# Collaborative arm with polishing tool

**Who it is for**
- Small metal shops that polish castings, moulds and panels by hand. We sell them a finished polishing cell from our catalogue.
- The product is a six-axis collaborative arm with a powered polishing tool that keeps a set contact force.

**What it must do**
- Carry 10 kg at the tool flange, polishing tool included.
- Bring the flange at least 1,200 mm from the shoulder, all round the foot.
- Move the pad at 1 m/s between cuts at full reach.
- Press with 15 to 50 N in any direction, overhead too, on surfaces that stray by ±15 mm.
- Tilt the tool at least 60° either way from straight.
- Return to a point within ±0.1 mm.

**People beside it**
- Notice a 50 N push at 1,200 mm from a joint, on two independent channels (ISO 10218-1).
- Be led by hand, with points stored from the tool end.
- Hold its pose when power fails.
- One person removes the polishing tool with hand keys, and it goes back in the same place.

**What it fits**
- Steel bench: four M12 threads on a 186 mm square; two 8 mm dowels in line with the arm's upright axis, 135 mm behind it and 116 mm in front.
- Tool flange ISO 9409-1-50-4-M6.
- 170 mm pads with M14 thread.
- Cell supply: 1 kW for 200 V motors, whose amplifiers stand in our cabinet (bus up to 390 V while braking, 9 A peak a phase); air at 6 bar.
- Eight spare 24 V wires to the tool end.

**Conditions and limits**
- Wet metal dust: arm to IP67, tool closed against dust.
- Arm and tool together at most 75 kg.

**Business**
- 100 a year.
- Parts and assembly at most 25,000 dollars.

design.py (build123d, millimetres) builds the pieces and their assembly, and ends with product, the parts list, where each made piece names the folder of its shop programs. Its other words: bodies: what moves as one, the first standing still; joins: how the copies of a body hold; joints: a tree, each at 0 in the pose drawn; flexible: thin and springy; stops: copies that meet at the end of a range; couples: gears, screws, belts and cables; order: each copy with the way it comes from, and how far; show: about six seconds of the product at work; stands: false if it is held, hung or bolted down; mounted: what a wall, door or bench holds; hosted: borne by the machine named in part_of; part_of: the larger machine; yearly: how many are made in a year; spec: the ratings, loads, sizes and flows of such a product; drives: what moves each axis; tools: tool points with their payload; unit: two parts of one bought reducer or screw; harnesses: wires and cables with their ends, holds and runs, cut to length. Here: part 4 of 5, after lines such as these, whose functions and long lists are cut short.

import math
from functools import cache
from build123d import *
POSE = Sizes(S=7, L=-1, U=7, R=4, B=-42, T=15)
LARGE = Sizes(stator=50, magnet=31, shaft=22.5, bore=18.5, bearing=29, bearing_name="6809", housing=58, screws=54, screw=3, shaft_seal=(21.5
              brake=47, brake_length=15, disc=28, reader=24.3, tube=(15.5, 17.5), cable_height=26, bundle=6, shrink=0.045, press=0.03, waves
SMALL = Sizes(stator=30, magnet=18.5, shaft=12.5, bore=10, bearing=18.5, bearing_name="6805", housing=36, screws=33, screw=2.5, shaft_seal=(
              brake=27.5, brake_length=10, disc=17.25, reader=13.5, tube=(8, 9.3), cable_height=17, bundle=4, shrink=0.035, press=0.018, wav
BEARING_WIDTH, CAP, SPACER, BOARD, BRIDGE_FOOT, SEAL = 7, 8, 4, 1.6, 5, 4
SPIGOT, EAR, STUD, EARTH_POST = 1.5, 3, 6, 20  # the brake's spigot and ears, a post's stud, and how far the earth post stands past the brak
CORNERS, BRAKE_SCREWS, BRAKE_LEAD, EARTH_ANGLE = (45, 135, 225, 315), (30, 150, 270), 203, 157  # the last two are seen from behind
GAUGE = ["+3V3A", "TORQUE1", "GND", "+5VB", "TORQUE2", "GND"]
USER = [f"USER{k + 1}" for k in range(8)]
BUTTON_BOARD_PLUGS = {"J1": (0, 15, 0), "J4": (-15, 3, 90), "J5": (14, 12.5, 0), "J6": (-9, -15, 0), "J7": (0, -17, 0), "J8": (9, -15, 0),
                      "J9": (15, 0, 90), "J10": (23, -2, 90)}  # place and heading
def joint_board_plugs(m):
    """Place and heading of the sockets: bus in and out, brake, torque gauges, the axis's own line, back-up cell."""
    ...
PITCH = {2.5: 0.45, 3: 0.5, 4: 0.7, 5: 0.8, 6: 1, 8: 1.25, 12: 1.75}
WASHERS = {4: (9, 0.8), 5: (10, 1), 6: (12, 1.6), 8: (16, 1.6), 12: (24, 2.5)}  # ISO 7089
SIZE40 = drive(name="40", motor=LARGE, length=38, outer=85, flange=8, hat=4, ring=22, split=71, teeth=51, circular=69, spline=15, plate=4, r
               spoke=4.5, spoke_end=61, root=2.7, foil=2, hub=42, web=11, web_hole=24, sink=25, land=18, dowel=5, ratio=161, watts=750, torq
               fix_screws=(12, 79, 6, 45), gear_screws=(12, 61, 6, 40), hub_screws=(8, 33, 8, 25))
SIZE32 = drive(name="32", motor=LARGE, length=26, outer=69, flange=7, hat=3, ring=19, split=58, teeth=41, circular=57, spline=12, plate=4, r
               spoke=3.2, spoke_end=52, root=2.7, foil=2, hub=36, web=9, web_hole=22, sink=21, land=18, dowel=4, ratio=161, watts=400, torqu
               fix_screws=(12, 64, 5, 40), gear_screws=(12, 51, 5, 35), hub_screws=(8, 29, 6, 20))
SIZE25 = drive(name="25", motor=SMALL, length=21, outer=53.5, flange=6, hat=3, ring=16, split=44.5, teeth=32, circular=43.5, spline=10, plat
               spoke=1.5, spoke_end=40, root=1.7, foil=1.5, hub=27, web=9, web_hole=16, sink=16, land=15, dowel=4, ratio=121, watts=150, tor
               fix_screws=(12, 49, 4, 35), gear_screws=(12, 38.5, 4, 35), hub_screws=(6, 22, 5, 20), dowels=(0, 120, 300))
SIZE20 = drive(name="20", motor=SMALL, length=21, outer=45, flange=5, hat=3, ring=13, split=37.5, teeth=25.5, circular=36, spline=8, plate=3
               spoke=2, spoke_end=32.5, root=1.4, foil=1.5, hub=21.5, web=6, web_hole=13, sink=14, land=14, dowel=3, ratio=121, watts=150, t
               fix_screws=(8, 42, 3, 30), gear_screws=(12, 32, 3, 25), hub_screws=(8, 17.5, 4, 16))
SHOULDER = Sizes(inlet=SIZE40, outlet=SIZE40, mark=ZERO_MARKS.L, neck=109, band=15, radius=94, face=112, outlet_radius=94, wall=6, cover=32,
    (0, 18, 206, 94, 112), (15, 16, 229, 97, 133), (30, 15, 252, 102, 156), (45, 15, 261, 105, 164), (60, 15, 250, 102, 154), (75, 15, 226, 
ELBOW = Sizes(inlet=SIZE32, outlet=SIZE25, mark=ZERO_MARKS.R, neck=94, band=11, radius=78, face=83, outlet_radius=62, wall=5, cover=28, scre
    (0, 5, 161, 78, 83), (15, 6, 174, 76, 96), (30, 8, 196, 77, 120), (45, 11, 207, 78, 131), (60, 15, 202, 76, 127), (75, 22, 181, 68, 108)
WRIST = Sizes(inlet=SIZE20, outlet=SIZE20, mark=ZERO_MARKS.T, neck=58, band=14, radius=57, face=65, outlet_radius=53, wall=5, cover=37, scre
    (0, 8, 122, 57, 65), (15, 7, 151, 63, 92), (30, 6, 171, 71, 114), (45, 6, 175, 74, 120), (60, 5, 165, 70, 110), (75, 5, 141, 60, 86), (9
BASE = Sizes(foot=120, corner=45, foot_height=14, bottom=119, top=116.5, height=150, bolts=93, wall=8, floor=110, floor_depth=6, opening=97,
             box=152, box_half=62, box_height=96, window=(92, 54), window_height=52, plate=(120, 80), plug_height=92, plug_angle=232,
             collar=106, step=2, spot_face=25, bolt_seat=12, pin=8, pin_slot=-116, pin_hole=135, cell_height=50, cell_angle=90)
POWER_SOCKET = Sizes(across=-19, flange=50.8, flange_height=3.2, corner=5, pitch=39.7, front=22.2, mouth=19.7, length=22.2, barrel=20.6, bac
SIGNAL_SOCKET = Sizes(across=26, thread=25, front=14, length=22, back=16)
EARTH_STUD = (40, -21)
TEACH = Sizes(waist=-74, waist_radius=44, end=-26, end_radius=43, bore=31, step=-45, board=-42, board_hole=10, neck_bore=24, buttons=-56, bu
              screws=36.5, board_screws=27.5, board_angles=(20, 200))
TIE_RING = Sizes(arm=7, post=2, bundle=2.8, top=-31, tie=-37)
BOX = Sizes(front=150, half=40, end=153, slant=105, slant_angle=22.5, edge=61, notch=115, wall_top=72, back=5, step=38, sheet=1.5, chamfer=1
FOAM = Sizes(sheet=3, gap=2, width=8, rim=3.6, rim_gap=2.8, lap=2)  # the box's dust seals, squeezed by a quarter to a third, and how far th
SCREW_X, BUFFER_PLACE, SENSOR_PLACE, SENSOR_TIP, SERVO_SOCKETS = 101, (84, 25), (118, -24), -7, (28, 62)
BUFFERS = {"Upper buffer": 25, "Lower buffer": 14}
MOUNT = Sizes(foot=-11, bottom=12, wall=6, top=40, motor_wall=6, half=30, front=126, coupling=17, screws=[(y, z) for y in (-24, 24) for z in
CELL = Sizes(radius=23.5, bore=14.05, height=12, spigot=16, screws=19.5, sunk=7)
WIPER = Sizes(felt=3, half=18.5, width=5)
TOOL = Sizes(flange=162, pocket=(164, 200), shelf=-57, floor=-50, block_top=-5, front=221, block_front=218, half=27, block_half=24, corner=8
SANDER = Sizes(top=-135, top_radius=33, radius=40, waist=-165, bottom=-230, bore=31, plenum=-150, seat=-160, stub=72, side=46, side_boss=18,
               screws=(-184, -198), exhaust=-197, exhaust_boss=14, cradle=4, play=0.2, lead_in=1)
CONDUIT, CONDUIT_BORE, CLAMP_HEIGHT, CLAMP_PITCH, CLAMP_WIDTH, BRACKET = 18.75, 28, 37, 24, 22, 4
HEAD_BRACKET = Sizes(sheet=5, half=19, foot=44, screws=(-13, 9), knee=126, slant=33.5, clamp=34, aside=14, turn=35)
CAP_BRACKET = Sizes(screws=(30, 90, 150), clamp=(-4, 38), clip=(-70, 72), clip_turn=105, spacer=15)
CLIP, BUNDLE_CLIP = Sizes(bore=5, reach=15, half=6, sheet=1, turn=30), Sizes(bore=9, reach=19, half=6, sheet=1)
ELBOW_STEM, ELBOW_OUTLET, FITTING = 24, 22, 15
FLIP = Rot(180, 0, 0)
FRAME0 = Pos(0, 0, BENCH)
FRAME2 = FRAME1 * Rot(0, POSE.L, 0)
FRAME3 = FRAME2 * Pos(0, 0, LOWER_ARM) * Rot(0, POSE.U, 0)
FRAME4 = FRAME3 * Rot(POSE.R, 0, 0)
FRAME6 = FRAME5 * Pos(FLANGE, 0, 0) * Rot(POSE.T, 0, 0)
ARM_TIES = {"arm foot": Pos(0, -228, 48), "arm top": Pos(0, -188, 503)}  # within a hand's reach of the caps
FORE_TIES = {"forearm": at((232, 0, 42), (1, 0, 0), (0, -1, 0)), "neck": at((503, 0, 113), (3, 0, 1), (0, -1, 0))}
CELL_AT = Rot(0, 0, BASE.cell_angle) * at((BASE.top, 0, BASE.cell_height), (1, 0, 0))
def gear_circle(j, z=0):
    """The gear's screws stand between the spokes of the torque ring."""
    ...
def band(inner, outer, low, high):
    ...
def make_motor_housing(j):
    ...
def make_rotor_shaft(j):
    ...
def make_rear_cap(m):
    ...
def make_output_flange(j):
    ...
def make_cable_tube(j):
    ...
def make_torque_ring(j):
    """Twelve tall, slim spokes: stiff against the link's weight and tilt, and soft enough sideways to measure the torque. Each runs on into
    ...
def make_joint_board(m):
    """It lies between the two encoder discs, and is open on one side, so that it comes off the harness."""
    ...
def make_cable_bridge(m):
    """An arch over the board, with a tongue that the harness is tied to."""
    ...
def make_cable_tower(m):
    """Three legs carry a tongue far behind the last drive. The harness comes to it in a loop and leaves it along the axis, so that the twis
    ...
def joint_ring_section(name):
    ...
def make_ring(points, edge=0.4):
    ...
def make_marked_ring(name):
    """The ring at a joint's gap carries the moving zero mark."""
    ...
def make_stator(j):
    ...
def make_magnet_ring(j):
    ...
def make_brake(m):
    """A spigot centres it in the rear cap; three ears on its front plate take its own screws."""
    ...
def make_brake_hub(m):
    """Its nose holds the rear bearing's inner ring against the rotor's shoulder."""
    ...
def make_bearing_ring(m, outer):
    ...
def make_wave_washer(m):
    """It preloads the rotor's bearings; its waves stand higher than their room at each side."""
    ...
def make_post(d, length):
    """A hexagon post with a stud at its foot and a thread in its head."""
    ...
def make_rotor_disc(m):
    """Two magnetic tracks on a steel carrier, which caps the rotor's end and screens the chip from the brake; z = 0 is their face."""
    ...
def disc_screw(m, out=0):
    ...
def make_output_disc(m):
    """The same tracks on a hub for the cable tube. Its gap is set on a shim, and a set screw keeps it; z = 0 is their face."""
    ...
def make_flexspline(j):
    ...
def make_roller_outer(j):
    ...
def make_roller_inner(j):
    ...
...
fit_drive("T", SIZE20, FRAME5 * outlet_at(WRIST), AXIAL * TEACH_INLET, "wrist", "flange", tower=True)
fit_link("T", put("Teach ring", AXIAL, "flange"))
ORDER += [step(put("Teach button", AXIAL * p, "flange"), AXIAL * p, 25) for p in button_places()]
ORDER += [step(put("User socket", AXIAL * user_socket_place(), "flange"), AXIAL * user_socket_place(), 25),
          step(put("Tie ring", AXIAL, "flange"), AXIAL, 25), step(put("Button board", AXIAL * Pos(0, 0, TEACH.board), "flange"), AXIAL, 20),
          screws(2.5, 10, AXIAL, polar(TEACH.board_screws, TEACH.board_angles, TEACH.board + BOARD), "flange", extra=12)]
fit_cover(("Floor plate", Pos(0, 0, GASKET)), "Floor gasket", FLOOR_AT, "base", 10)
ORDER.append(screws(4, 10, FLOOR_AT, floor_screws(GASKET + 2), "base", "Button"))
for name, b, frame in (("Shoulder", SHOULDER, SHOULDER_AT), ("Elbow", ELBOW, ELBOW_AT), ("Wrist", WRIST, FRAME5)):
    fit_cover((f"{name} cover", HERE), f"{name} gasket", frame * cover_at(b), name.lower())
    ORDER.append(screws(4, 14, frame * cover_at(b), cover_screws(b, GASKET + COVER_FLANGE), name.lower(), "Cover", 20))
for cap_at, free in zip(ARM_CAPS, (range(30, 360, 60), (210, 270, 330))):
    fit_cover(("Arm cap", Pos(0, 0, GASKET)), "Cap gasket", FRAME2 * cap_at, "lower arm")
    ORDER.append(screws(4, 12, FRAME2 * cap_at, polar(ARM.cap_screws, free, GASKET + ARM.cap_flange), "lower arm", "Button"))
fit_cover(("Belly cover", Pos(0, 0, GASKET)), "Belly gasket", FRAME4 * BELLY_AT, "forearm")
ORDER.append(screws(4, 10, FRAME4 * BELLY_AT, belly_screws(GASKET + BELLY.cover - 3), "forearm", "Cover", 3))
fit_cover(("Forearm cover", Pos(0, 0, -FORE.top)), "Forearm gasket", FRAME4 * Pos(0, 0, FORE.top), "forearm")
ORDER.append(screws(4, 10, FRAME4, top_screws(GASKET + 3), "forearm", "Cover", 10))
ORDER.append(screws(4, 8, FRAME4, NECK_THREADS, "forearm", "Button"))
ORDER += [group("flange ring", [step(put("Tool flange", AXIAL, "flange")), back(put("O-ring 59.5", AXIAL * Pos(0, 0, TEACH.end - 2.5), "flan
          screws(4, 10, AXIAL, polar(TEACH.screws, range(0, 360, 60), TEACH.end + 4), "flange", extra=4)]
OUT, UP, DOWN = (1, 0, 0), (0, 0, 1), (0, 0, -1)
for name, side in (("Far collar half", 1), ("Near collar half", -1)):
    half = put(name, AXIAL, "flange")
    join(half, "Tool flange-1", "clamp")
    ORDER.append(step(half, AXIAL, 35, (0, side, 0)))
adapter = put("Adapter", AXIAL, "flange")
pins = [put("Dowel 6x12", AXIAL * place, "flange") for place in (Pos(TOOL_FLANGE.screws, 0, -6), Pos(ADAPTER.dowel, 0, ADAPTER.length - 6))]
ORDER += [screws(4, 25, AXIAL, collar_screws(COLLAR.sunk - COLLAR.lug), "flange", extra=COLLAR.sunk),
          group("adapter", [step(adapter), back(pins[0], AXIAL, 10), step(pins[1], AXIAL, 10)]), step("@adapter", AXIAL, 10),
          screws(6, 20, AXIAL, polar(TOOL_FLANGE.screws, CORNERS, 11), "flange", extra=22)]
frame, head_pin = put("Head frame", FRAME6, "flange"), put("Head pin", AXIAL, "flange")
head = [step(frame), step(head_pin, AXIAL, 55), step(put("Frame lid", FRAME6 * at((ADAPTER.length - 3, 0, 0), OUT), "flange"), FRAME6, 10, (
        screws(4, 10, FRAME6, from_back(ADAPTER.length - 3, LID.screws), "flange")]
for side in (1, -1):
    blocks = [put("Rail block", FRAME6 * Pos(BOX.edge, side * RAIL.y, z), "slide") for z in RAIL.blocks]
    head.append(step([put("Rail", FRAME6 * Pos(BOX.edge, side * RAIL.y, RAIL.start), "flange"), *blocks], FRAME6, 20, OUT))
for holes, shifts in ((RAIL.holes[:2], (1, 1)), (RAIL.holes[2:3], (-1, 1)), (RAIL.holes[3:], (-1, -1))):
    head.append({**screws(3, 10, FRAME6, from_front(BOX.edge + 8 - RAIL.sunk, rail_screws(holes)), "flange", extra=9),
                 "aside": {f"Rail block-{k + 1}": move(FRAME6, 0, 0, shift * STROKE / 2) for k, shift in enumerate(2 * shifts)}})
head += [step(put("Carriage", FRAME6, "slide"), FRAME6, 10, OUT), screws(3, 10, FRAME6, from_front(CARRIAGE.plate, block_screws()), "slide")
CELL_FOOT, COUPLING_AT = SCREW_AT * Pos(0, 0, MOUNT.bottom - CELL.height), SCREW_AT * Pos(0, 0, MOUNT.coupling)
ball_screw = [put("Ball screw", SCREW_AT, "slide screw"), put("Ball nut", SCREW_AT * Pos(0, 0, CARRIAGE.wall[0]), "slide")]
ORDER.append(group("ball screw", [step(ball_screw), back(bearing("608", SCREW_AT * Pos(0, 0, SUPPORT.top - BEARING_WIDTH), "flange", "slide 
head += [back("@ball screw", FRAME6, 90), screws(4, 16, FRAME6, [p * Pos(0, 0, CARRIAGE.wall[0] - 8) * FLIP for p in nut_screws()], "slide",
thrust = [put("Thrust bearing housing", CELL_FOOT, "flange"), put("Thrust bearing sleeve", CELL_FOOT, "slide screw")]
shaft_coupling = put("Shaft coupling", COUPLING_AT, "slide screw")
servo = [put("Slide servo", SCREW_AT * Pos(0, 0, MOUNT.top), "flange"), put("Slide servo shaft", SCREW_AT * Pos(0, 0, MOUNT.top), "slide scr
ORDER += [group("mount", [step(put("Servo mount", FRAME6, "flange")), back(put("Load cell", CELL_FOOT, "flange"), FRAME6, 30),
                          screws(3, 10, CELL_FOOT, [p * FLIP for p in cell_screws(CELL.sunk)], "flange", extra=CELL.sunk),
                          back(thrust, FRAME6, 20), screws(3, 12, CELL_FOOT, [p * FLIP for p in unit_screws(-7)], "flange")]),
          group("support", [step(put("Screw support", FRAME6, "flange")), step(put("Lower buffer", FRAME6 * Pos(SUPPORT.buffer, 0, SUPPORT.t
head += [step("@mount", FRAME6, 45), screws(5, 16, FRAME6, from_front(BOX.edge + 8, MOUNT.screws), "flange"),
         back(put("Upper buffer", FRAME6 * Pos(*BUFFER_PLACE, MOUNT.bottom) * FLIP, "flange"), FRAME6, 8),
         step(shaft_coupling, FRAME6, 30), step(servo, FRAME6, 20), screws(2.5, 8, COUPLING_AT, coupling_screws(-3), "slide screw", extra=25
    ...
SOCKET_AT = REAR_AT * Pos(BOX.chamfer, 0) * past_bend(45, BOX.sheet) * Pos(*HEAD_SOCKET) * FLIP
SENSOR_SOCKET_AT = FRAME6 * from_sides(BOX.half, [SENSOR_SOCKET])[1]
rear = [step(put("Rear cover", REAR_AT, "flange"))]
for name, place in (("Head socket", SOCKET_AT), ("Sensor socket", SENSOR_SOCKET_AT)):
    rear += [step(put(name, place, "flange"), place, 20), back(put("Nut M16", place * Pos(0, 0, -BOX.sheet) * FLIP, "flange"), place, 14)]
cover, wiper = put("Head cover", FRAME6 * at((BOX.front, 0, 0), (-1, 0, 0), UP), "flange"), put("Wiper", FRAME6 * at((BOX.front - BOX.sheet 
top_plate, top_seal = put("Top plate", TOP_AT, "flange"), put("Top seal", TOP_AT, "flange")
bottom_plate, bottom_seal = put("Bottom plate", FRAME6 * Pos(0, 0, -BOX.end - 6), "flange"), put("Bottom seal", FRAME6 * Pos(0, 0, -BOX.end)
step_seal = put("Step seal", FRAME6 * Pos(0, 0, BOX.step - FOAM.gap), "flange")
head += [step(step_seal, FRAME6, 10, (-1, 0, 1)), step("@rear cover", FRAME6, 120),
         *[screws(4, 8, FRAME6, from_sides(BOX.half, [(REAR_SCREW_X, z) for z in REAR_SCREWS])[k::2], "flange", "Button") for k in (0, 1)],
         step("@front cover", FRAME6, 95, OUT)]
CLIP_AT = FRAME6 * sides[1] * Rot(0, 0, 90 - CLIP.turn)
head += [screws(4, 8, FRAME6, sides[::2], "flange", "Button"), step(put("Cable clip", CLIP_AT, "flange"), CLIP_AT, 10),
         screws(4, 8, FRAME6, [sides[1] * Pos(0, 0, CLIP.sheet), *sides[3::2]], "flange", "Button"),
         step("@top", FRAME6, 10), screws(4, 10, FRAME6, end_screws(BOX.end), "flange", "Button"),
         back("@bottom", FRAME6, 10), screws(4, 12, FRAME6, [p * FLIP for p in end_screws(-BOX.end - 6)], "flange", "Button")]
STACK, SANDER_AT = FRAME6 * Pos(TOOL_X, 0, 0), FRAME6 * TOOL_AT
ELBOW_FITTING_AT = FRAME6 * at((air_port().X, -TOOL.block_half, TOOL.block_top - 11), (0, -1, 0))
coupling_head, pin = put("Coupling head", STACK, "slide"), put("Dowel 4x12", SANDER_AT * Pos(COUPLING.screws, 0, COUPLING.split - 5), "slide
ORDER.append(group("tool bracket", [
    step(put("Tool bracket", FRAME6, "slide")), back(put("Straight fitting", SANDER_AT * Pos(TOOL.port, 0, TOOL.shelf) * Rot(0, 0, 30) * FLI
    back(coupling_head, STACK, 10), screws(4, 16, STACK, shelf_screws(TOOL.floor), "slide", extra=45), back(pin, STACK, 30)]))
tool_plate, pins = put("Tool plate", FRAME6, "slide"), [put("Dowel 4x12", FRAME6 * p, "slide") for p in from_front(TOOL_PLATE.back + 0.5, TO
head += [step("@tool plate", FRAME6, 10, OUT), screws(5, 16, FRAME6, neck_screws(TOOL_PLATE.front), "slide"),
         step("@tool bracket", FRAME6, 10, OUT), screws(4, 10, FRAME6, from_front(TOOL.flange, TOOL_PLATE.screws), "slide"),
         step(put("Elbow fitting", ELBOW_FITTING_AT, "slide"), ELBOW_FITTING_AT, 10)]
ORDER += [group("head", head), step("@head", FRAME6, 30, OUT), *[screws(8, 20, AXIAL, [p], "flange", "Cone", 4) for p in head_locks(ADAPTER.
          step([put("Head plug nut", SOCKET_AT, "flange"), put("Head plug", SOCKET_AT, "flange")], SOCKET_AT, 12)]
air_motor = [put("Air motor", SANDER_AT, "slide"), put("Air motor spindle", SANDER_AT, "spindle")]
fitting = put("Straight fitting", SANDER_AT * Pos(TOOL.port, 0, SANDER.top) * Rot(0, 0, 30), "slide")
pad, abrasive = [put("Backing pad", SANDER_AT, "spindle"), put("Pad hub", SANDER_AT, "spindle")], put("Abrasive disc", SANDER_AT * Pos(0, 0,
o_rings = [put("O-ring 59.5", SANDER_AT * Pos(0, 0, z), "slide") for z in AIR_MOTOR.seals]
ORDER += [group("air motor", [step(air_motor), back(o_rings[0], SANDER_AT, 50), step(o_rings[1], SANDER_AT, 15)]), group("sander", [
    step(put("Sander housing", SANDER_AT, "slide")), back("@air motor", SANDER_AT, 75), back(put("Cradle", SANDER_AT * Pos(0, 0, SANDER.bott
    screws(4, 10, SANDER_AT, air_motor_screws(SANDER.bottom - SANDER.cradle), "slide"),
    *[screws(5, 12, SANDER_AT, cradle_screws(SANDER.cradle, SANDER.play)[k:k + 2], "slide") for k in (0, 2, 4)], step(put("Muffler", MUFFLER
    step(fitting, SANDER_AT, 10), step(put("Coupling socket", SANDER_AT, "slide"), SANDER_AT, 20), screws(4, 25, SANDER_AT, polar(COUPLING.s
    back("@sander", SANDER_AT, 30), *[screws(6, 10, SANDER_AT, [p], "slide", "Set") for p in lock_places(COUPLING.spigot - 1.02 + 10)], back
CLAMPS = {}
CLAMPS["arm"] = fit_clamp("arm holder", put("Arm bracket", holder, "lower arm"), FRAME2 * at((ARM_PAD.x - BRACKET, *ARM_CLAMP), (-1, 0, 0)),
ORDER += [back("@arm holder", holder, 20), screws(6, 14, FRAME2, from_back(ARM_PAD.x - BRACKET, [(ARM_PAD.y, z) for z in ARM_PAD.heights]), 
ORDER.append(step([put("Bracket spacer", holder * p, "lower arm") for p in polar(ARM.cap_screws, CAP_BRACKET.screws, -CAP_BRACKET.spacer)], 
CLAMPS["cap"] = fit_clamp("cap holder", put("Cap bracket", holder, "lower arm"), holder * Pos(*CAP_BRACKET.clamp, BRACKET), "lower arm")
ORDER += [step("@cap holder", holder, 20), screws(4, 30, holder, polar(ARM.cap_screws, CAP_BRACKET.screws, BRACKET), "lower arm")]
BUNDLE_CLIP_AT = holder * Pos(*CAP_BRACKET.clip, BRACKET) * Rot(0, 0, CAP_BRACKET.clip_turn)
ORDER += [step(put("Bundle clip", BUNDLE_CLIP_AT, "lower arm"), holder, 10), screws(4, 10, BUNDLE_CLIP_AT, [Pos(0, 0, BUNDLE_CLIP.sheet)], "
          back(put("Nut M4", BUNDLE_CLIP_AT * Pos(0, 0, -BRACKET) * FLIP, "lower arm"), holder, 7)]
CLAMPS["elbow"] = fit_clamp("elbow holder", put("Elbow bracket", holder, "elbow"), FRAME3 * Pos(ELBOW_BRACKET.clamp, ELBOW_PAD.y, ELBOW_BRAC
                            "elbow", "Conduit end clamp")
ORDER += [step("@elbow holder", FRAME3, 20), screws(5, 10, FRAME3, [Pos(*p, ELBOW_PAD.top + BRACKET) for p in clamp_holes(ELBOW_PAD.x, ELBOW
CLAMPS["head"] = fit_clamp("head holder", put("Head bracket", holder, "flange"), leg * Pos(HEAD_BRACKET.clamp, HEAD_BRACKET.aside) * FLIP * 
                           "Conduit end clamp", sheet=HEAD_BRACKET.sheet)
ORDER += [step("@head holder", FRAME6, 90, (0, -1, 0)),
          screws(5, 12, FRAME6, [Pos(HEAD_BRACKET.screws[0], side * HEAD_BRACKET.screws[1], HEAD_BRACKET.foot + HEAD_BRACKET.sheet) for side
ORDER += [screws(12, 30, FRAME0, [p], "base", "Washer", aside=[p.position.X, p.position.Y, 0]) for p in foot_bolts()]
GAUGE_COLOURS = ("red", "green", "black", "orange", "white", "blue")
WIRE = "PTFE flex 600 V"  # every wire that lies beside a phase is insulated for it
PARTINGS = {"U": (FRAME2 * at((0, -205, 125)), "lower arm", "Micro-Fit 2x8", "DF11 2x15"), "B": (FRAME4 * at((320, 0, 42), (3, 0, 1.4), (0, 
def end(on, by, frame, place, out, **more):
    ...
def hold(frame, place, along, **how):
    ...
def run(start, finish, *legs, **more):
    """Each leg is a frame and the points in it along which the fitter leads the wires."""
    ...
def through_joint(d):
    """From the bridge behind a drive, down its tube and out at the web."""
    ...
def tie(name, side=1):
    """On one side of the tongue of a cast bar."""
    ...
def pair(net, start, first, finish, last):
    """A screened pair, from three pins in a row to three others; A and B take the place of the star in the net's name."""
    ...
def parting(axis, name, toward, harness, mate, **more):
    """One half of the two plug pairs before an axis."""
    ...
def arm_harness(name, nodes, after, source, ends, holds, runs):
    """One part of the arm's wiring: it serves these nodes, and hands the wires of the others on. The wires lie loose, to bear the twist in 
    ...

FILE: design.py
def arm_harnesses():
    s, low, u, r, b, t = DRIVES.values()
    # The crimped contacts click into the mounted sockets, and a loop lets their plate come forward out of its window.
    # The power socket has pins, so that the cabinet's live cable has sleeves; they count in the order of their letters, and a sealing plug closes the spare one.
    base = arm_harness("Base", ["S", "L"], "@panel", "socket", {
        "power socket": end("Connector plate-1", "M40 26", POWER_AT, (0, 0, -POWER_SOCKET.back), DOWN, drawn="Power socket-1", amps=13, mm2=1.3, fitted_in_place=True),
        "signal socket": end("Connector plate-1", "M23 37", SIGNAL_AT, (0, 0, -SIGNAL_SOCKET.back), DOWN, drawn="Signal socket-1", fitted_in_place=True),
        "earth": end(EARTH, "ring M4", PANEL, (*EARTH_STUD, -6.2), (-1, 0, 0), row=way(PANEL, *DOWN)), **parting("U", "on", -1, "Elbow", "elbow")}, {"arm foot": tie("arm foot")}, [
        run("power socket", "S", (FRAME0, (100, -40, 50), (70, -42, 38), (66, -16, 34))), run("signal socket", "S", (FRAME0, (100, 40, 50), (70, 42, 38), (66, 16, 34))),
        run("power socket", "earth", (PANEL, (0, -19, -34))), run("S", "L", *through_joint(s)), run("L", "arm foot", *through_joint(low), (FRAME2, (0, -200, 8), (0, -218, 34))),
        run("arm foot", "power on"), run("arm foot", "signal on")])
    base["wires"].append(["PE", "power socket.25", "earth.1", f"AWG18 green-yellow {WIRE}"])
    # The crimped contacts pass the R joint's tube, and click into their housings in the forearm.
    upper = arm_harness("Elbow", ["U", "R"], r.last_screw, "elbow", parting("U", "elbow", 1, "Base", "on") | parting("B", "on", -1, "Wrist", "wrist", fitted_in_place=True), {
        "elbow fork": hold(PARTINGS["U"][0], (0, 0, 55), UP), "arm top": tie("arm top"), "forearm": tie("forearm")}, [
        run("power elbow", "elbow fork"), run("signal elbow", "elbow fork"), run("elbow fork", "arm top", cover="ties"), run("arm top", "U"), run("U", "R", *through_joint(u)),
        run("R", "forearm", *through_joint(r), (FRAME4, (200, 0, 16))), run("forearm", "power on"), run("forearm", "signal on")])
    wrist = arm_harness("Wrist", ["B", "T", "flange"], "Button board-1", "wrist", {
        **parting("B", "wrist", 1, "Elbow", "on"), "user": {"board": "Button board-1", "ref": "J9"},
        "flange in": {"board": "Button board-1", "ref": "J1"}, "flange line": {"board": "Button board-1", "ref": "J5"}}, {
        "wrist fork": hold(PARTINGS["B"][0], (0, 0, 65), UP), "neck": tie("neck"), "ring": hold(AXIAL, (0, 0, TIE_RING.tie), UP, tie="Tie ring-1")}, [
        run("power wrist", "wrist fork"), run("signal wrist", "wrist fork"), run("wrist fork", "neck", (FRAME4, (430, 0, 85)), cover="ties"), run("neck", "B", (FRAME4, (552, 0, 134))),
        run("B", "T", *through_joint(b), (t.rear, (26, 0, 16), (24, 0, 40), (22, 0, 60), (12, 0, 71), (2, 0, 64))), run("T", "ring", *through_joint(t)),
        *[run("ring", name, (AXIAL, (BUTTON_BOARD_PLUGS[ref][0] / 2, BUTTON_BOARD_PLUGS[ref][1] / 2, TEACH.board + 25))) for name, ref in (("user", "J9"), ("flange in", "J1"), ("flange line", "J5"))]])
    return [base, upper, wrist]


def lead(name, start, board, ref, after, *legs, runs=None, **more):
    """The wires that a bought unit comes with, and their plug."""
    return {"name": name, "after": after, "ends": {name: start, "board": {"board": board, "ref": ref, **more}}, "runs": runs or [run(name, "board", *legs)]}


def lead_wires(name, nets, colours, amps):
    return {"wires": [[net, f"{name}.{k + 1}", f"board.{k + 1}", f"AWG28 {colour} {WIRE}", amps] for k, (net, colour) in enumerate(zip(nets, colours))]}


def gauge_lead(axis, board, after, *legs, runs=None):
    d, name = DRIVES[axis], f"{axis} gauge"
    start = end(d.gauge, "lead", d.out, (-d.j.lead, 0, d.j.torque_base + d.j.rim + 0.2), UP, row=way(d.out, 0, 1, 0), pitch=0.9)
    return lead(name, start, board, "J4", after, (d.out, (-d.j.lead, 0, d.j.web_top + 6)), *legs, runs=runs)


def leads():
    found = []
    for axis, d in DRIVES.items():
        m, name = d.j.motor, f"{axis} brake"
        frame, (x, y, _) = d.rear * Rot(0, 0, BRAKE_LEAD), joint_board_plugs(m)["J3"]
        start = end(d.brake, "lead", frame, (m.brake, 0, -BOARD - SPACER - 6), OUT, row=way(frame, 0, 1, 0))
        found.append(lead(name, start, d.board, "J3", d.last_screw, (frame, (m.housing - 2, 0, -1), (m.housing - 2, 0, 12)), (d.rear, (x - 3, y - 1, 17)), keyed="blue housing")
                     | lead_wires(name, ("BRAKE24", "COIL"), ("blue", "blue"), 0.33))
    for axis, after in ("SL", "UR", "BT"):
        e = DRIVES[after]
        x, y, _ = joint_board_plugs(e.j.motor)["J4"]
        found.append(gauge_lead(axis, e.board, e.last_screw, (e.rear, (x + 8, y - 2, e.j.motor.cable_height + 16))) | lead_wires(f"{axis} gauge", GAUGE, GAUGE_COLOURS, 0.01))
    # The two long ones are screened, and tied on the other side of the tongues.
    for axis, after, ties in (("L", "U", list(ARM_TIES)), ("R", "B", list(FORE_TIES))):
        d, e, name = DRIVES[axis], DRIVES[after], f"{axis} gauge"
        x, y, _ = joint_board_plugs(e.j.motor)["J4"]
        stops = [f"{axis} tie {k + 1}" for k in range(len(ties))]
        dip, crank = [(FRAME2, (0, -212, 32), (0, -232, 40))] * (axis == "L"), [(FRAME4, (320, 18, 50), (400, 10, 88))] * (axis == "R")
        runs = [run(name, stops[0], (d.out, (-d.j.lead, 0, d.j.web_top + 6)), *dip), run(*stops, *crank), run(stops[1], "board", (e.rear, (x + 12, y, 28)))]
        found.append(gauge_lead(axis, e.board, e.last_screw, runs=runs) | {
            "holds": {stop: tie(bar, -1) for stop, bar in zip(stops, ties)},
            "cables": [{"kind": "6x0.05 screened PTFE cable 600 V", "d": 2.6, "from": name, "to": "board",
                        "cores": [[net, str(k + 1), str(k + 1), colour, 0.01] for k, (net, colour) in enumerate(zip(GAUGE, GAUGE_COLOURS))]}]})
    board = TEACH.board + BOARD
    found.append(gauge_lead("T", "Button board-1", "Button board-1", (AXIAL, (-SIZE20.lead, 0, board), (-21, 2, board + 17))) | lead_wires("T gauge", GAUGE, GAUGE_COLOURS, 0.01))
    for k, place in enumerate(button_places()):
        name, (x, y, _) = f"button {k + 1}", BUTTON_BOARD_PLUGS[f"J{k + 6}"]
        found.append(lead(name, end(f"Teach button-{k + 1}", "lead", AXIAL * place, (0, 0, -19), DOWN), "Button board-1", f"J{k + 6}", "Button board-1",
                          (AXIAL, (0.45 * x, -6.5, board - 4), (0.5 * x, -7, board + 8), (0.8 * x, y + 5, board + 17)), keyed=f"label {k + 1}")
                     | lead_wires(name, (f"KEY{k + 1}", "GND"), ("white", "white"), 0.01))
    # The user socket's plug is small enough to go in ahead of it, through the threaded hole.
    x, y, _ = BUTTON_BOARD_PLUGS["J10"]
    found.append(lead("user socket", end("User socket-1", "lead", AXIAL * user_socket_place(), (0, 0, -19), DOWN), "Button board-1", "J10", "Button board-1",
                      (AXIAL, (4, 6.5, board - 4), (6, 6.5, board + 6), (14, 9, board + 13), (x - 1, y + 2, board + 14))) | lead_wires("user socket", USER, ["grey"] * len(USER), 0.5))
    s = DRIVES["S"]
    x, y, _ = joint_board_plugs(LARGE)["J6"]
    found.append(lead("cell", end("Cell holder-1", "lead", FRAME0 * CELL_AT, (0, 0, -32), DOWN), s.board, "J6", "Cell holder-1", (s.rear, (x, y - 8, 22)), keyed="red housing")
                 | lead_wires("cell", ("VBAT", "GND"), ("red", "black"), 0.01))
    return found


SLIDE_CORES = [("SLIDE_U", "red", 0.9), ("SLIDE_V", "white", 0.9), ("SLIDE_W", "black", 0.9), ("PE", "green-yellow", 0), ("SLIDE_BRAKE", "yellow", 0.3), ("SLIDE_BRAKE0", "blue", 0.3)]
SENSOR_CORES = {"encoder": [("+5V", "red"), ("0V", "black")], "home": [("HOME24", "brown"), ("HOME0", "blue"), ("HOME", "black")],
                "load cell": [("CELL24", "brown"), ("CELL0", "blue"), ("FORCE+", "green"), ("FORCE-", "white")]}


def head_harnesses():
    """The servo's power and the sensors have a socket each."""
    servo, encoder = [end("Slide servo-1", plug, FRAME6, (SCREW_X - 27, 0, MOUNT.top + z), (-1, 0, 0), row=way(FRAME6, 0, 1, 0)) for plug, z in zip(("Micro-Fit 2x3", "DF11 2x3"), SERVO_SOCKETS)]
    power = {"name": "Slide power", "after": "Dust shield-1", "ends": {"socket": end("Head socket-1", "lead", SOCKET_AT, (0, 0, -13), DOWN), "servo": servo},
             "runs": [run("socket", "servo", (FRAME6, (24, 14, 105), (20, 22, 76), (40, 10, 62)), cover="sleeve")],
             "wires": [[net, f"socket.{k + 1}", f"servo.{k + 1}", f"AWG22 {colour} {WIRE}", amps] for k, (net, colour, amps) in enumerate(SLIDE_CORES)]}
    cores = [(net, f"{unit}.{k + 1}", colour) for unit, wires in SENSOR_CORES.items() for k, (net, colour) in enumerate(wires)]
    sensors = {"name": "Slide sensors", "after": "@rear cover", "holds": {"fork": hold(FRAME6, (56, -15, 84), OUT)},
               "ends": {"sensors": end("Sensor socket-1", "DF11 2x6", SENSOR_SOCKET_AT, (0, 0, -13), DOWN), "encoder": encoder,
                        "home": end("Home sensor-1", "lead", FRAME6, (*SENSOR_PLACE, SENSOR_TIP + 28), UP), "load cell": end("Load cell-1", "lead", CELL_FOOT, (0, -CELL.radius, CELL.height / 2), (0, -1, 0))},
               "runs": [run("sensors", "fork"), run("sensors", "encoder", (FRAME6, (40, -6, 100))), run("fork", "home", (FRAME6, (76, -22, 70), (96, -30, 52), (114, -35, 41), (118, -31, 30))),
                        run("fork", "load cell", (FRAME6, (76, -24, 62), (86, -34, 40), (94, -35, 16)))],
               "wires": [[net, f"sensors.{k + 1}", pin, f"AWG26 {colour} {WIRE}", 0.1] for k, (net, pin, colour) in enumerate(cores)],
               "cables": [pair("DATA_*", "sensors", len(cores) + 1, "encoder", 3)]}
    return [power, sensors]

def dress_pack():
    """The head's two cables and its air hose, in a corrugated conduit outside the arm."""
    conduit, foot, plug = f"conduit {CONDUIT_BORE}", CLAMPS["arm"][1], SOCKET_AT * plug_mouth()
    ends = {"cell": {"by": "open", "body": "lower arm", "at": point(foot, 0, 45, 0), "out": way(foot, 0, -1, 0)},
            "plug": end("Head socket-1", "M17 7", plug, (0, 0, 0), UP, drawn="Head plug-1"), "air": end("Elbow fitting-1", "fitting", ELBOW_FITTING_AT, (-ELBOW_OUTLET, 0, ELBOW_STEM), (-1, 0, 0)),
            "sensor plug": end("Sensor socket-1", "M12 12", SENSOR_SOCKET_AT, (0, 0, 6), UP, exit=way(FRAME6, -0.35, 0, 1))}
    holds = {name: hold(frame, (0, 0, 0), (0, 1, 0), by=clamp) for name, (clamp, frame) in CLAMPS.items()}
    holds |= {"loop": hold(BUNDLE_CLIP_AT * clip_eye(BUNDLE_CLIP), (0, 0, 0), UP, by="Bundle clip-1"), "side": hold(CLIP_AT * clip_eye(CLIP), (0, 0, 0), UP, by="Cable clip-1")}
    runs = [run("cell", "arm", cover=conduit), run("arm", "cap", (FRAME2, (-100, -250, 300), (-40, -272, 480)), cover=conduit),
            run("cap", "loop", (FRAME2, (-22, -266, 685))), run("loop", "elbow", (FRAME3, (-160, -265, 80), (-230, -250, 75), (-225, -185, 85), (-150, -135, 110), (-75, -80, 140))),
            run("elbow", "head", (FRAME3, (120, 60, 140), (235, 110, 145), (365, 140, 165), (495, 170, 190), (605, 190, 215), (695, 200, 245), (755, 170, 280)),
                (FRAME6, (-150, 245, 205), (-135, 160, 205), (-115, 80, 200)), cover=conduit),
            run("head", "plug"), run("head", "side", (FRAME6, (-20, -9, 193), (0, -26, 174), (22, -46, 154), (50, -50, 138))), run("side", "air", (FRAME6, (108, -48, 85), (118, -48, 35), (140, -48, -5))),
            run("head", "sensor plug", (FRAME6, (-28, -24, 192), (-4, -54, 160)))]
    cables = [{"kind": "7x0.25 screened robot cable", "d": 6.5, "from": "cell", "to": "plug", "amps": 0.9},
              {"kind": "12x0.08 screened twisted pair robot cable", "d": 5.5, "from": "cell", "to": "sensor plug", "amps": 0.1}, {"kind": "black PU hose", "d": 10, "from": "cell", "to": "air"}]
    return {"name": "Dress pack", "ends": ends, "holds": holds, "runs": runs, "cables": cables}


def air_tube():
    """It bridges the coupling; both its ends ride on the slide, so that the load cell feels none of its pressure."""
    # It is pushed into the upper fitting first, and into the lower one as the sander goes on
    ends = {"bracket": end("Tool bracket-1", "fitting", SANDER_AT, (TOOL.port, 0, TOOL.shelf - FITTING), DOWN, drawn="Straight fitting-1"),
            "sander": end("Sander housing-1", "fitting", SANDER_AT, (TOOL.port, 0, SANDER.top + FITTING), UP, drawn="Straight fitting-2")}
    return {"name": "Air tube", "after": "@sander", "ends": ends, "runs": [run("bracket", "sander")], "cables": [{"kind": "black PU hose", "d": 8, "from": "bracket", "to": "sander"}]}


HARNESSES = [*arm_harnesses(), *leads(), *head_harnesses(), air_tube(), dress_pack()]


def copies(name, piece):
    return [place * piece for place in PLACES[name]]


if __name__ == "__main__":
    assembly = Compound(children=[
        *copies("Base", make_base()),  # Base
        *copies("Motor housing 40", make_motor_housing(SIZE40)),  # Motor housing 40
        *copies("Stator 750 W", make_stator(SIZE40)),  # Stator 750 W
        *copies("Rotor shaft 40", make_rotor_shaft(SIZE40)),  # Rotor shaft 40
        *copies("Magnet ring 750 W", make_magnet_ring(SIZE40)),  # Magnet ring 750 W
        *copies("Dowel 3x6", make_dowel(3, 6)),  # Dowel 3x6
        *copies("Shaft seal large", make_seal(*LARGE.shaft_seal)),  # Shaft seal large
        *copies("Wave washer large", make_wave_washer(LARGE)),  # Wave washer large
        *copies("Bearing 6809 outer ring", make_bearing_ring(LARGE, True)),  # Bearing 6809 outer ring
        *copies("Bearing 6809 inner ring", make_bearing_ring(LARGE, False)),  # Bearing 6809 inner ring
        *copies("Brake large", make_brake(LARGE)),  # Brake large
        *copies("Brake hub large", make_brake_hub(LARGE)),  # Brake hub large
        *copies("Flexspline 40", make_flexspline(SIZE40)),  # Flexspline 40
        *copies("Roller bearing outer 40", make_roller_outer(SIZE40)),  # Roller bearing outer 40
        *copies("Roller bearing inner 40", make_roller_inner(SIZE40)),  # Roller bearing inner 40
        *copies("Circular spline 40", make_circular_spline(SIZE40)),  # Circular spline 40
        *copies("Wave generator 40", make_wave_generator(SIZE40)),  # Wave generator 40
        *copies("Output flange 40", make_output_flange(SIZE40)),  # Output flange 40
        *copies("Cable tube 40", make_cable_tube(SIZE40)),  # Cable tube 40
        *copies("Grease seal large", make_seal(*LARGE.grease_seal)),  # Grease seal large
        *copies("Torque ring 40", make_torque_ring(SIZE40)),  # Torque ring 40
        *copies("Gauge bridge 40", make_gauge(SIZE40)),  # Gauge bridge 40
        *copies("Dowel 5x12", make_dowel(5, 12)),  # Dowel 5x12
        *copies("Rotor disc large", make_rotor_disc(LARGE)),  # Rotor disc large
        *copies("Output disc large", make_output_disc(LARGE)),  # Output disc large
        *copies("Set screw M3x4", make_ring(band(0, 3 / 2, -4, 0), 0.4)),  # Set screw M3x4
        *copies("Board post large", make_post(LARGE.screw, LARGE.brake_length + SPACER)),  # Board post large
        *copies("Earth post large", make_post(3, LARGE.brake_length + EARTH_POST)),  # Earth post large
        *copies("Joint board large", make_joint_board(LARGE)),  # Joint board large
        *copies("Cable bridge large", make_cable_bridge(LARGE)),  # Cable bridge large
        *copies("O-ring large", make_o_ring(113.5)),  # O-ring large
        *copies("Rear cap large", make_rear_cap(LARGE)),  # Rear cap large
        *copies("Cap screw M3x16", make_cap_screw(3, 16)),  # Cap screw M3x16
        *copies("Cap screw M6x40", make_cap_screw(6, 40)),  # Cap screw M6x40
        *copies("Cap screw M3x6", make_cap_screw(3, 6)),  # Cap screw M3x6
        *copies("Cap screw M3x12", make_cap_screw(3, 12)),  # Cap screw M3x12
        *copies("Cap screw M6x45", make_cap_screw(6, 45)),  # Cap screw M6x45
        *copies("Shoulder housing", make_ball_housing(SHOULDER)),  # Shoulder housing
        *copies("Joint seal 40", make_seal(SIZE40.outer - 0.02, SIZE40.outer + SEAL)),  # Joint seal 40
        *copies("Large joint ring", make_marked_ring("Large joint ring")),  # Large joint ring
        *copies("Washer screw M8x25", make_washer_screw(8, 25)),  # Washer screw M8x25
        *copies("Lower arm", make_lower_arm()),  # Lower arm
        *copies("Connector plate", make_flat(plate_face(), 3)),  # Connector plate
        *copies("Power socket", make_power_socket()),  # Power socket
        *copies("Socket gasket", make_gasket(socket_holes(socket_flange_face()))),  # Socket gasket
        *copies("Signal socket", make_round_socket(SIGNAL_SOCKET)),  # Signal socket
        *copies("Nut M25", make_nut(25, 32, 6)),  # Nut M25
        *copies("Bonded seal", make_ring(band(2.05, 3.5, 0, 1), 0)),  # Bonded seal
        *copies("Button screw M4x12", make_button_screw(4, 12)),  # Button screw M4x12
        *copies("Nut M4", make_nut(4, 7, 3.2)),  # Nut M4
        *copies("Connector gasket", make_gasket(plate_face(window=True))),  # Connector gasket
        *copies("Breather", make_breather()),  # Breather
        *copies("Cell holder", make_cell_holder()),  # Cell holder
        *copies("Motor housing 32", make_motor_housing(SIZE32)),  # Motor housing 32
        *copies("Stator 400 W", make_stator(SIZE32)),  # Stator 400 W
        *copies("Rotor shaft 32", make_rotor_shaft(SIZE32)),  # Rotor shaft 32
        *copies("Magnet ring 400 W", make_magnet_ring(SIZE32)),  # Magnet ring 400 W
        *copies("Flexspline 32", make_flexspline(SIZE32)),  # Flexspline 32
        *copies("Roller bearing outer 32", make_roller_outer(SIZE32)),  # Roller bearing outer 32
        *copies("Roller bearing inner 32", make_roller_inner(SIZE32)),  # Roller bearing inner 32
        *copies("Circular spline 32", make_circular_spline(SIZE32)),  # Circular spline 32
        *copies("Wave generator 32", make_wave_generator(SIZE32)),  # Wave generator 32
        *copies("Output flange 32", make_output_flange(SIZE32)),  # Output flange 32
        *copies("Cable tube 32", make_cable_tube(SIZE32)),  # Cable tube 32
        *copies("Torque ring 32", make_torque_ring(SIZE32)),  # Torque ring 32
        *copies("Gauge bridge 32", make_gauge(SIZE32)),  # Gauge bridge 32
        *copies("Dowel 4x12", make_dowel(4, 12)),  # Dowel 4x12
        *copies("Cap screw M5x35", make_cap_screw(5, 35)),  # Cap screw M5x35
        *copies("Cap screw M5x40", make_cap_screw(5, 40)),  # Cap screw M5x40
        *copies("Elbow housing", make_ball_housing(ELBOW)),  # Elbow housing
        *copies("Joint seal 32", make_seal(SIZE32.outer - 0.02, SIZE32.outer + SEAL)),  # Joint seal 32
        *copies("Elbow joint ring", make_marked_ring("Elbow joint ring")),  # Elbow joint ring
        *copies("Washer screw M6x20", make_washer_screw(6, 20)),  # Washer screw M6x20
        *copies("Motor housing 25", make_motor_housing(SIZE25)),  # Motor housing 25
        *copies("Stator 150 W", make_stator(SIZE20)),  # Stator 150 W
        *copies("Rotor shaft 25", make_rotor_shaft(SIZE25)),  # Rotor shaft 25
        *copies("Magnet ring 150 W", make_magnet_ring(SIZE20)),  # Magnet ring 150 W
        *copies("Shaft seal small", make_seal(*SMALL.shaft_seal)),  # Shaft seal small
        *copies("Wave washer small", make_wave_washer(SMALL)),  # Wave washer small
        *copies("Bearing 6805 outer ring", make_bearing_ring(SMALL, True)),  # Bearing 6805 outer ring
        *copies("Bearing 6805 inner ring", make_bearing_ring(SMALL, False)),  # Bearing 6805 inner ring
        *copies("Brake small", make_brake(SMALL)),  # Brake small
        *copies("Brake hub small", make_brake_hub(SMALL)),  # Brake hub small
        *copies("Flexspline 25", make_flexspline(SIZE25)),  # Flexspline 25
        *copies("Roller bearing outer 25", make_roller_outer(SIZE25)),  # Roller bearing outer 25
        *copies("Roller bearing inner 25", make_roller_inner(SIZE25)),  # Roller bearing inner 25
        *copies("Circular spline 25", make_circular_spline(SIZE25)),  # Circular spline 25
        *copies("Wave generator 25", make_wave_generator(SIZE25)),  # Wave generator 25
        *copies("Output flange 25", make_output_flange(SIZE25)),  # Output flange 25
        *copies("Cable tube 25", make_cable_tube(SIZE25)),  # Cable tube 25
        *copies("Grease seal small", make_seal(*SMALL.grease_seal)),  # Grease seal small
        *copies("Torque ring 25", make_torque_ring(SIZE25)),  # Torque ring 25
        *copies("Gauge bridge 25", make_gauge(SIZE25)),  # Gauge bridge 25
        *copies("Rotor disc small", make_rotor_disc(SMALL)),  # Rotor disc small
        *copies("Output disc small", make_output_disc(SMALL)),  # Output disc small
        *copies("Board post small", make_post(SMALL.screw, SMALL.brake_length + SPACER)),  # Board post small
        *copies("Earth post small", make_post(3, SMALL.brake_length + EARTH_POST)),  # Earth post small
        *copies("Joint board small", make_joint_board(SMALL)),  # Joint board small
        *copies("Cable bridge small", make_cable_bridge(SMALL)),  # Cable bridge small
        *copies("O-ring small", make_o_ring(69.5)),  # O-ring small
        *copies("Rear cap small", make_rear_cap(SMALL)),  # Rear cap small
        *copies("Cap screw M2.5x16", make_cap_screw(2.5, 16)),  # Cap screw M2.5x16
        *copies("Cap screw M4x35", make_cap_screw(4, 35)),  # Cap screw M4x35
        *copies("Cap screw M2.5x6", make_cap_screw(2.5, 6)),  # Cap screw M2.5x6
        *copies("Cap screw M2.5x12", make_cap_screw(2.5, 12)),  # Cap screw M2.5x12
        *copies("Forearm", make_forearm()),  # Forearm
        *copies("Joint seal 25", make_seal(SIZE25.outer - 0.02, SIZE25.outer + SEAL)),  # Joint seal 25
        *copies("Forearm joint ring", make_marked_ring("Forearm joint ring")),  # Forearm joint ring
        *copies("Washer screw M5x20", make_washer_screw(5, 20)),  # Washer screw M5x20
        *copies("Plug screw M12x10", make_screw_plug(12, 10)),  # Plug screw M12x10
        *copies("Motor housing 20", make_motor_housing(SIZE20)),  # Motor housing 20
        *copies("Rotor shaft 20", make_rotor_shaft(SIZE20)),  # Rotor shaft 20
        *copies("Flexspline 20", make_flexspline(SIZE20)),  # Flexspline 20
        *copies("Roller bearing outer 20", make_roller_outer(SIZE20)),  # Roller bearing outer 20
        *copies("Roller bearing inner 20", make_roller_inner(SIZE20)),  # Roller bearing inner 20
        *copies("Circular spline 20", make_circular_spline(SIZE20)),  # Circular spline 20
        *copies("Wave generator 20", make_wave_generator(SIZE20)),  # Wave generator 20
        *copies("Output flange 20", make_output_flange(SIZE20)),  # Output flange 20
        *copies("Cable tube 20", make_cable_tube(SIZE20)),  # Cable tube 20
        *copies("Torque ring 20", make_torque_ring(SIZE20)),  # Torque ring 20
        *copies("Gauge bridge 20", make_gauge(SIZE20)),  # Gauge bridge 20
        *copies("Dowel 3x12", make_dowel(3, 12)),  # Dowel 3x12
        *copies("Cap screw M3x25", make_cap_screw(3, 25)),  # Cap screw M3x25
        *copies("Cap screw M3x30", make_cap_screw(3, 30)),  # Cap screw M3x30
        *copies("Wrist housing", make_ball_housing(WRIST)),  # Wrist housing
        *copies("Joint seal 20", make_seal(SIZE20.outer - 0.02, SIZE20.outer + SEAL)),  # Joint seal 20
        *copies("Wrist joint ring", make_ring(joint_ring_section("Wrist joint ring"))),  # Wrist joint ring
        *copies("Wrist band", make_marked_ring("Wrist band")),  # Wrist band
        *copies("Washer screw M4x16", make_washer_screw(4, 16)),  # Washer screw M4x16
        *copies("Cable tower", make_cable_tower(SMALL)),  # Cable tower
        *copies("Teach ring", make_teach_ring()),  # Teach ring
        *copies("Teach button", make_button()),  # Teach button
        *copies("User socket", make_user_socket()),  # User socket
        *copies("Tie ring", make_tie_ring()),  # Tie ring
        *copies("Button board", make_button_board()),  # Button board
        *copies("Cap screw M2.5x10", make_cap_screw(2.5, 10)),  # Cap screw M2.5x10

        *copies("Floor gasket", make_gasket(floor_face(BASE.opening))),  # Floor gasket
        *copies("Floor plate", make_flat(floor_face(), 2)),  # Floor plate
        *copies("Button screw M4x10", make_button_screw(4, 10)),  # Button screw M4x10
        *copies("Shoulder gasket", make_gasket(ball_gasket_face(SHOULDER))),  # Shoulder gasket
        *copies("Shoulder cover", make_ball_cover(SHOULDER)),  # Shoulder cover
        *copies("Cover screw M4x14", make_cap_screw(4, 14)),  # Cover screw M4x14
        *copies("Elbow gasket", make_gasket(ball_gasket_face(ELBOW))),  # Elbow gasket
        *copies("Elbow cover", make_ball_cover(ELBOW)),  # Elbow cover
        *copies("Wrist gasket", make_gasket(ball_gasket_face(WRIST))),  # Wrist gasket
        *copies("Wrist cover", make_ball_cover(WRIST)),  # Wrist cover
        *copies("Cap gasket", make_gasket(cap_gasket_face())),  # Cap gasket
        *copies("Arm cap", make_arm_cap()),  # Arm cap
        *copies("Belly gasket", make_gasket(belly_gasket_face())),  # Belly gasket
        *copies("Belly cover", make_belly_cover()),  # Belly cover
        *copies("Cover screw M4x10", make_cap_screw(4, 10)),  # Cover screw M4x10
        *copies("Forearm gasket", make_gasket(top_gasket_face())),  # Forearm gasket
        *copies("Forearm cover", make_top_cover()),  # Forearm cover
        *copies("Tool flange", make_tool_flange()),  # Tool flange
        *copies("O-ring 59.5", make_o_ring(59.5)),  # O-ring 59.5
        *copies("Cap screw M4x10", make_cap_screw(4, 10)),  # Cap screw M4x10
        *copies("Far collar half", make_collar(1)),  # Far collar half
        *copies("Near collar half", make_collar(-1)),  # Near collar half
        *copies("Adapter", make_adapter()),  # Adapter
        *copies("Dowel 6x12", make_dowel(6, 12)),  # Dowel 6x12
        *copies("Cap screw M4x25", make_cap_screw(4, 25)),  # Cap screw M4x25
        *copies("Cap screw M6x20", make_cap_screw(6, 20)),  # Cap screw M6x20
        *copies("Head frame", make_frame()),  # Head frame
        *copies("Head pin", make_head_pin()),  # Head pin
        *copies("Frame lid", make_flat(lid_face(), 3)),  # Frame lid
        *copies("Rail block", make_rail_block()),  # Rail block
        *copies("Rail", make_rail()),  # Rail
        *copies("Cap screw M3x10", make_cap_screw(3, 10)),  # Cap screw M3x10
        *copies("Carriage", make_carriage()),  # Carriage
        *copies("Ball screw", make_ball_screw()),  # Ball screw
        *copies("Ball nut", make_ball_nut()),  # Ball nut
        *copies("Cap screw M4x16", make_cap_screw(4, 16)),  # Cap screw M4x16
        *copies("Thrust bearing housing", make_thrust_housing()),  # Thrust bearing housing
        *copies("Thrust bearing sleeve", make_thrust_sleeve()),  # Thrust bearing sleeve
        *copies("Shaft coupling", make_shaft_coupling()),  # Shaft coupling
        *copies("Slide servo", make_servo()),  # Slide servo
        *copies("Slide servo shaft", make_servo_shaft()),  # Slide servo shaft
        *copies("Servo mount", make_servo_mount()),  # Servo mount
        *copies("Load cell", make_load_cell()),  # Load cell
        *copies("Screw support", make_screw_support()),  # Screw support
        *copies("Bearing 608 outer ring", make_ring(band(6.29, 11, 0, 7), 0.3)),  # Bearing 608 outer ring
        *copies("Bearing 608 inner ring", make_ring(band(4, 6.24, 0, 7), 0.3)),  # Bearing 608 inner ring
        *copies("Lower buffer", make_buffer(BUFFERS["Lower buffer"])),  # Lower buffer
        *copies("Cap screw M5x16", make_cap_screw(5, 16)),  # Cap screw M5x16
        *copies("Upper buffer", make_buffer(BUFFERS["Upper buffer"])),  # Upper buffer
        *copies("Cap screw M2.5x8", make_cap_screw(2.5, 8)),  # Cap screw M2.5x8
        *copies("Home sensor", make_home_sensor()),  # Home sensor
        *copies("Nut M5", make_nut(5, 7, 2)),  # Nut M5
        *copies("Cap screw M4x30", make_cap_screw(4, 30)),  # Cap screw M4x30
        *copies("Dust shield", make_flat(shield_face(), 1)),  # Dust shield
        *copies("Button screw M3x6", make_button_screw(3, 6)),  # Button screw M3x6
        *copies("Rear cover", make_bent(rear_cover_panels(), BOX.sheet)),  # Rear cover
        *copies("Head socket", make_head_socket()),  # Head socket
        *copies("Nut M16", make_nut(16, 24, 8)),  # Nut M16
        *copies("Sensor socket", make_sensor_socket()),  # Sensor socket
        *copies("Head cover", make_bent(head_cover_panels(), BOX.sheet)),  # Head cover
        *copies("Wiper", make_flat(wiper_face(), WIPER.felt)),  # Wiper
        *copies("Button screw M4x8", make_button_screw(4, 8)),  # Button screw M4x8
        *copies("Top plate", make_flat(top_plate_face(), BOX.top_plate)),  # Top plate
        *copies("Top seal", make_flat(top_seal_face(), BOX.top_plate)),  # Top seal
        *copies("Bottom seal", make_flat(bottom_seal_face(), FOAM.sheet)),  # Bottom seal
        *copies("Step seal", make_flat(step_seal_face(), FOAM.sheet)),  # Step seal
        *copies("Cable clip", make_clip(CLIP)),  # Cable clip
        *copies("Bottom plate", make_flat(bottom_plate_face(), 6)),  # Bottom plate
        *copies("Coupling head", make_coupling_head()),  # Coupling head
        *copies("Tool bracket", make_tool_bracket()),  # Tool bracket
        *copies("Straight fitting", make_fitting()),  # Straight fitting
        *copies("Tool plate", make_tool_plate()),  # Tool plate
        *copies("Elbow fitting", make_elbow_fitting()),  # Elbow fitting
        *copies("Cone screw M8x20", make_cone_screw(8, 20)),  # Cone screw M8x20
        *copies("Head plug nut", make_plug_nut()),  # Head plug nut
        *copies("Head plug", make_head_plug()),  # Head plug
        *copies("Air motor", make_air_motor()),  # Air motor
        *copies("Air motor spindle", make_air_spindle()),  # Air motor spindle
        *copies("Backing pad", make_pad()),  # Backing pad
        *copies("Pad hub", make_pad_hub()),  # Pad hub
        *copies("Abrasive disc", make_abrasive()),  # Abrasive disc
        *copies("Sander housing", make_sander_housing()),  # Sander housing
        *copies("Cradle", make_bent(cradle_panels(), SANDER.cradle)),  # Cradle
        *copies("Cap screw M5x12", make_cap_screw(5, 12)),  # Cap screw M5x12
        *copies("Muffler", make_muffler()),  # Muffler
        *copies("Coupling socket", make_coupling_socket()),  # Coupling socket
        *copies("Set screw M6x10", make_ring(band(0, 6 / 2, -10, 0), 0.6)),  # Set screw M6x10
        *copies("Arm bracket", make_flat(arm_bracket_face(), BRACKET)),  # Arm bracket
        *copies("Conduit clamp", make_conduit_clamp()),  # Conduit clamp
        *copies("Cap screw M6x14", make_cap_screw(6, 14)),  # Cap screw M6x14
        *copies("Bracket spacer", make_ring(band(2.2, 4, 0, CAP_BRACKET.spacer))),  # Bracket spacer
        *copies("Cap bracket", make_flat(cap_bracket_face(), BRACKET)),  # Cap bracket
        *copies("Bundle clip", make_clip(BUNDLE_CLIP)),  # Bundle clip
        *copies("Elbow bracket", make_bent(elbow_bracket_panels(), BRACKET)),  # Elbow bracket
        *copies("Conduit end clamp", make_conduit_clamp()),  # Conduit end clamp
        *copies("Conduit end sleeve", make_end_sleeve()),  # Conduit end sleeve
        *copies("Cap screw M5x10", make_cap_screw(5, 10)),  # Cap screw M5x10
        *copies("Head bracket", make_bent(head_bracket_panels(), HEAD_BRACKET.sheet)),  # Head bracket
        *copies("Washer screw M12x30", make_washer_screw(12, 30)),  # Washer screw M12x30
    ])


def female(d, depth, places):
    return [{"male": False, "d": d, "pitch": PITCH[d], "from": point(p, 0, 0, 0), "to": point(p, 0, 0, -depth)} for p in places]


def male(d, pitch, length):
    return [{"male": True, "d": d, "pitch": pitch, "from": [0, 0, 0], "to": [0, 0, -length]}]


def washer_screw(d, length, grams):
    return {"bought": f"cap screw M{d}x{length} with captive washer ISO 7089", "finish": "blackened steel", "grams": grams, "threads": male(d, PITCH[d], length - WASHERS[d][1])}


def post(d, length, grams):
    return {"bought": f"hexagon post M{d}x{length}, male and female, steel", "finish": "zinc steel", "grams": grams, "threads": male(d, PITCH[d], STUD) + female(d, STUD + 1, [Pos(0, 0, length)])}


def hinge(name, on, moves, frame, **more):
    return {"name": name, "type": "hinge", "on": on, "moves": moves, "at": point(frame, 0, 0, 0), "axis": way(frame, 0, 0, 1), **more}


# These are the bare arm's: with the head on, the cell must limit B where the head or its conduit would meet the forearm, from about 80 degrees off straight
RANGES = {"S": [-180 - POSE.S, 180 - POSE.S], "L": [-180 + POSE.L, 180 + POSE.L], "U": [-95 + POSE.U, 265 + POSE.U],
          "R": [-180 - POSE.R, 180 - POSE.R], "B": [-180 + POSE.B, 180 + POSE.B], "T": [-180 - POSE.T, 180 - POSE.T]}
SPEEDS = {"S": 130, "L": 130, "U": 180, "R": 180, "B": 250, "T": 250}


def axis_at(name):
    """U counts upward, like L."""
    return DRIVES[name].seat * FLIP if name == "U" else DRIVES[name].seat


product = {
    "name": "Collaborative arm with polishing head",
    "yearly": 100,
    # The A356 castings come from the foundry heat treated to T6
    "pieces": {
        "Base": {"folder": "base", "material": "aluminium A356", "finish": "aluminium"},
        "Motor housing 40": {"folder": "motor_housing_40", "material": "aluminium 6061-T6", "finish": "aluminium"},
        "Stator 750 W": {"bought": "frameless servo motor 200 V 750 W, 3.4 Nm, 100 mm", "finish": "copper", "grams": 1280},
        "Rotor shaft 40": {"folder": "rotor_shaft_40", "material": "alloy steel 42CrMo4", "finish": "steel"},
        "Magnet ring 750 W": {"bought": "frameless servo motor 200 V 750 W, 3.4 Nm, 100 mm", "finish": "nickel", "grams": 320},
        "Dowel 3x6": {"bought": "ISO2338 3x6"},
        "Shaft seal large": {"bought": "shaft seal 43x53x4 FKM", "finish": "black rubber", "material": "rubber FKM"},
        "Wave washer large": {"bought": "wave spring washer for a 58 mm bearing bore, 50 N at 2 mm", "finish": "blackened steel", "material": "spring steel", "flexible": True, "grams": 1.3},
        "Bearing 6809 outer ring": {"bought": "ball bearing 6809-2RS 45x58x7", "finish": "steel", "grams": 27},
        "Bearing 6809 inner ring": {"bought": "ball bearing 6809-2RS 45x58x7", "finish": "steel", "grams": 13},
        "Brake large": {"bought": "spring-applied hollow-shaft brake 24 V 8 W, 5 Nm", "finish": "zinc steel", "grams": 560},
        "Brake hub large": {"bought": "spring-applied hollow-shaft brake 24 V 8 W, 5 Nm", "finish": "steel", "grams": 58},
        "Flexspline 40": {"bought": "strain wave reducer size 40, 160:1, hollow hat type, with crossed roller bearing", "finish": "steel", "grams": 330},
        "Roller bearing outer 40": {"bought": "strain wave reducer size 40, 160:1, hollow hat type, with crossed roller bearing", "finish": "steel", "grams": 1150},
        "Roller bearing inner 40": {"bought": "strain wave reducer size 40, 160:1, hollow hat type, with crossed roller bearing", "finish": "steel", "grams": 1090, "threads": female(SIZE40.gear_screws[2], SIZE40.ring - 1, gear_circle(SIZE40, SIZE40.spline_base))},
        "Circular spline 40": {"bought": "strain wave reducer size 40, 160:1, hollow hat type, with crossed roller bearing", "finish": "blackened steel", "grams": 720},
        "Wave generator 40": {"bought": "strain wave reducer size 40, 160:1, hollow hat type, with crossed roller bearing", "finish": "steel", "grams": 560, "threads": female(4, SIZE40.spline - 2, puller_holes(SIZE40))},
        "Output flange 40": {"folder": "output_flange_40", "material": "aluminium 6061-T6", "finish": "aluminium"},
        "Cable tube 40": {"folder": "cable_tube_40", "material": "aluminium 6061-T6", "finish": "dark grey anodised"},
        "Grease seal large": {"bought": "shaft seal 40x50x4 FKM", "finish": "black rubber", "material": "rubber FKM"},
        "Torque ring 40": {"folder": "torque_ring_40", "material": "alloy steel 42CrMo4", "finish": "steel"},
        "Gauge bridge 40": {"bought": "two separate strain gauge bridges on foil, each with its amplifier, 3 to 5 V, size 40", "finish": "black plastic", "grams": 2},
        "Dowel 5x12": {"bought": "ISO2338 5x12"},
        "Rotor disc large": {"bought": "magnetic nonius encoder disc, 64 and 63 pole pairs of 1.28 mm, on a steel carrier, bore 43", "finish": "blackened steel", "grams": 26},
        "Output disc large": {"bought": "magnetic nonius encoder disc, 64 and 63 pole pairs of 1.28 mm, on a steel hub, bore 34.8", "finish": "blackened steel", "grams": 38, "threads": female(3, 4.4, [disc_screw(LARGE)])},
        "Set screw M3x4": {"bought": "ISO4026 M3x4"},
        "Board post large": post(LARGE.screw, LARGE.brake_length + SPACER, 3.8),
        "Earth post large": post(3, LARGE.brake_length + EARTH_POST, 7),
        "Joint board large": {"folder": "joint_board_large", "material": "FR4", "finish": "green"},
        "Cable bridge large": {"folder": "cable_bridge_large", "material": "PA12", "finish": "black plastic"},
        "O-ring large": {"bought": "ORING 113.5x1.5"},
        "Rear cap large": {"folder": "rear_cap_large", "material": "aluminium 6061-T6", "finish": "aluminium"},
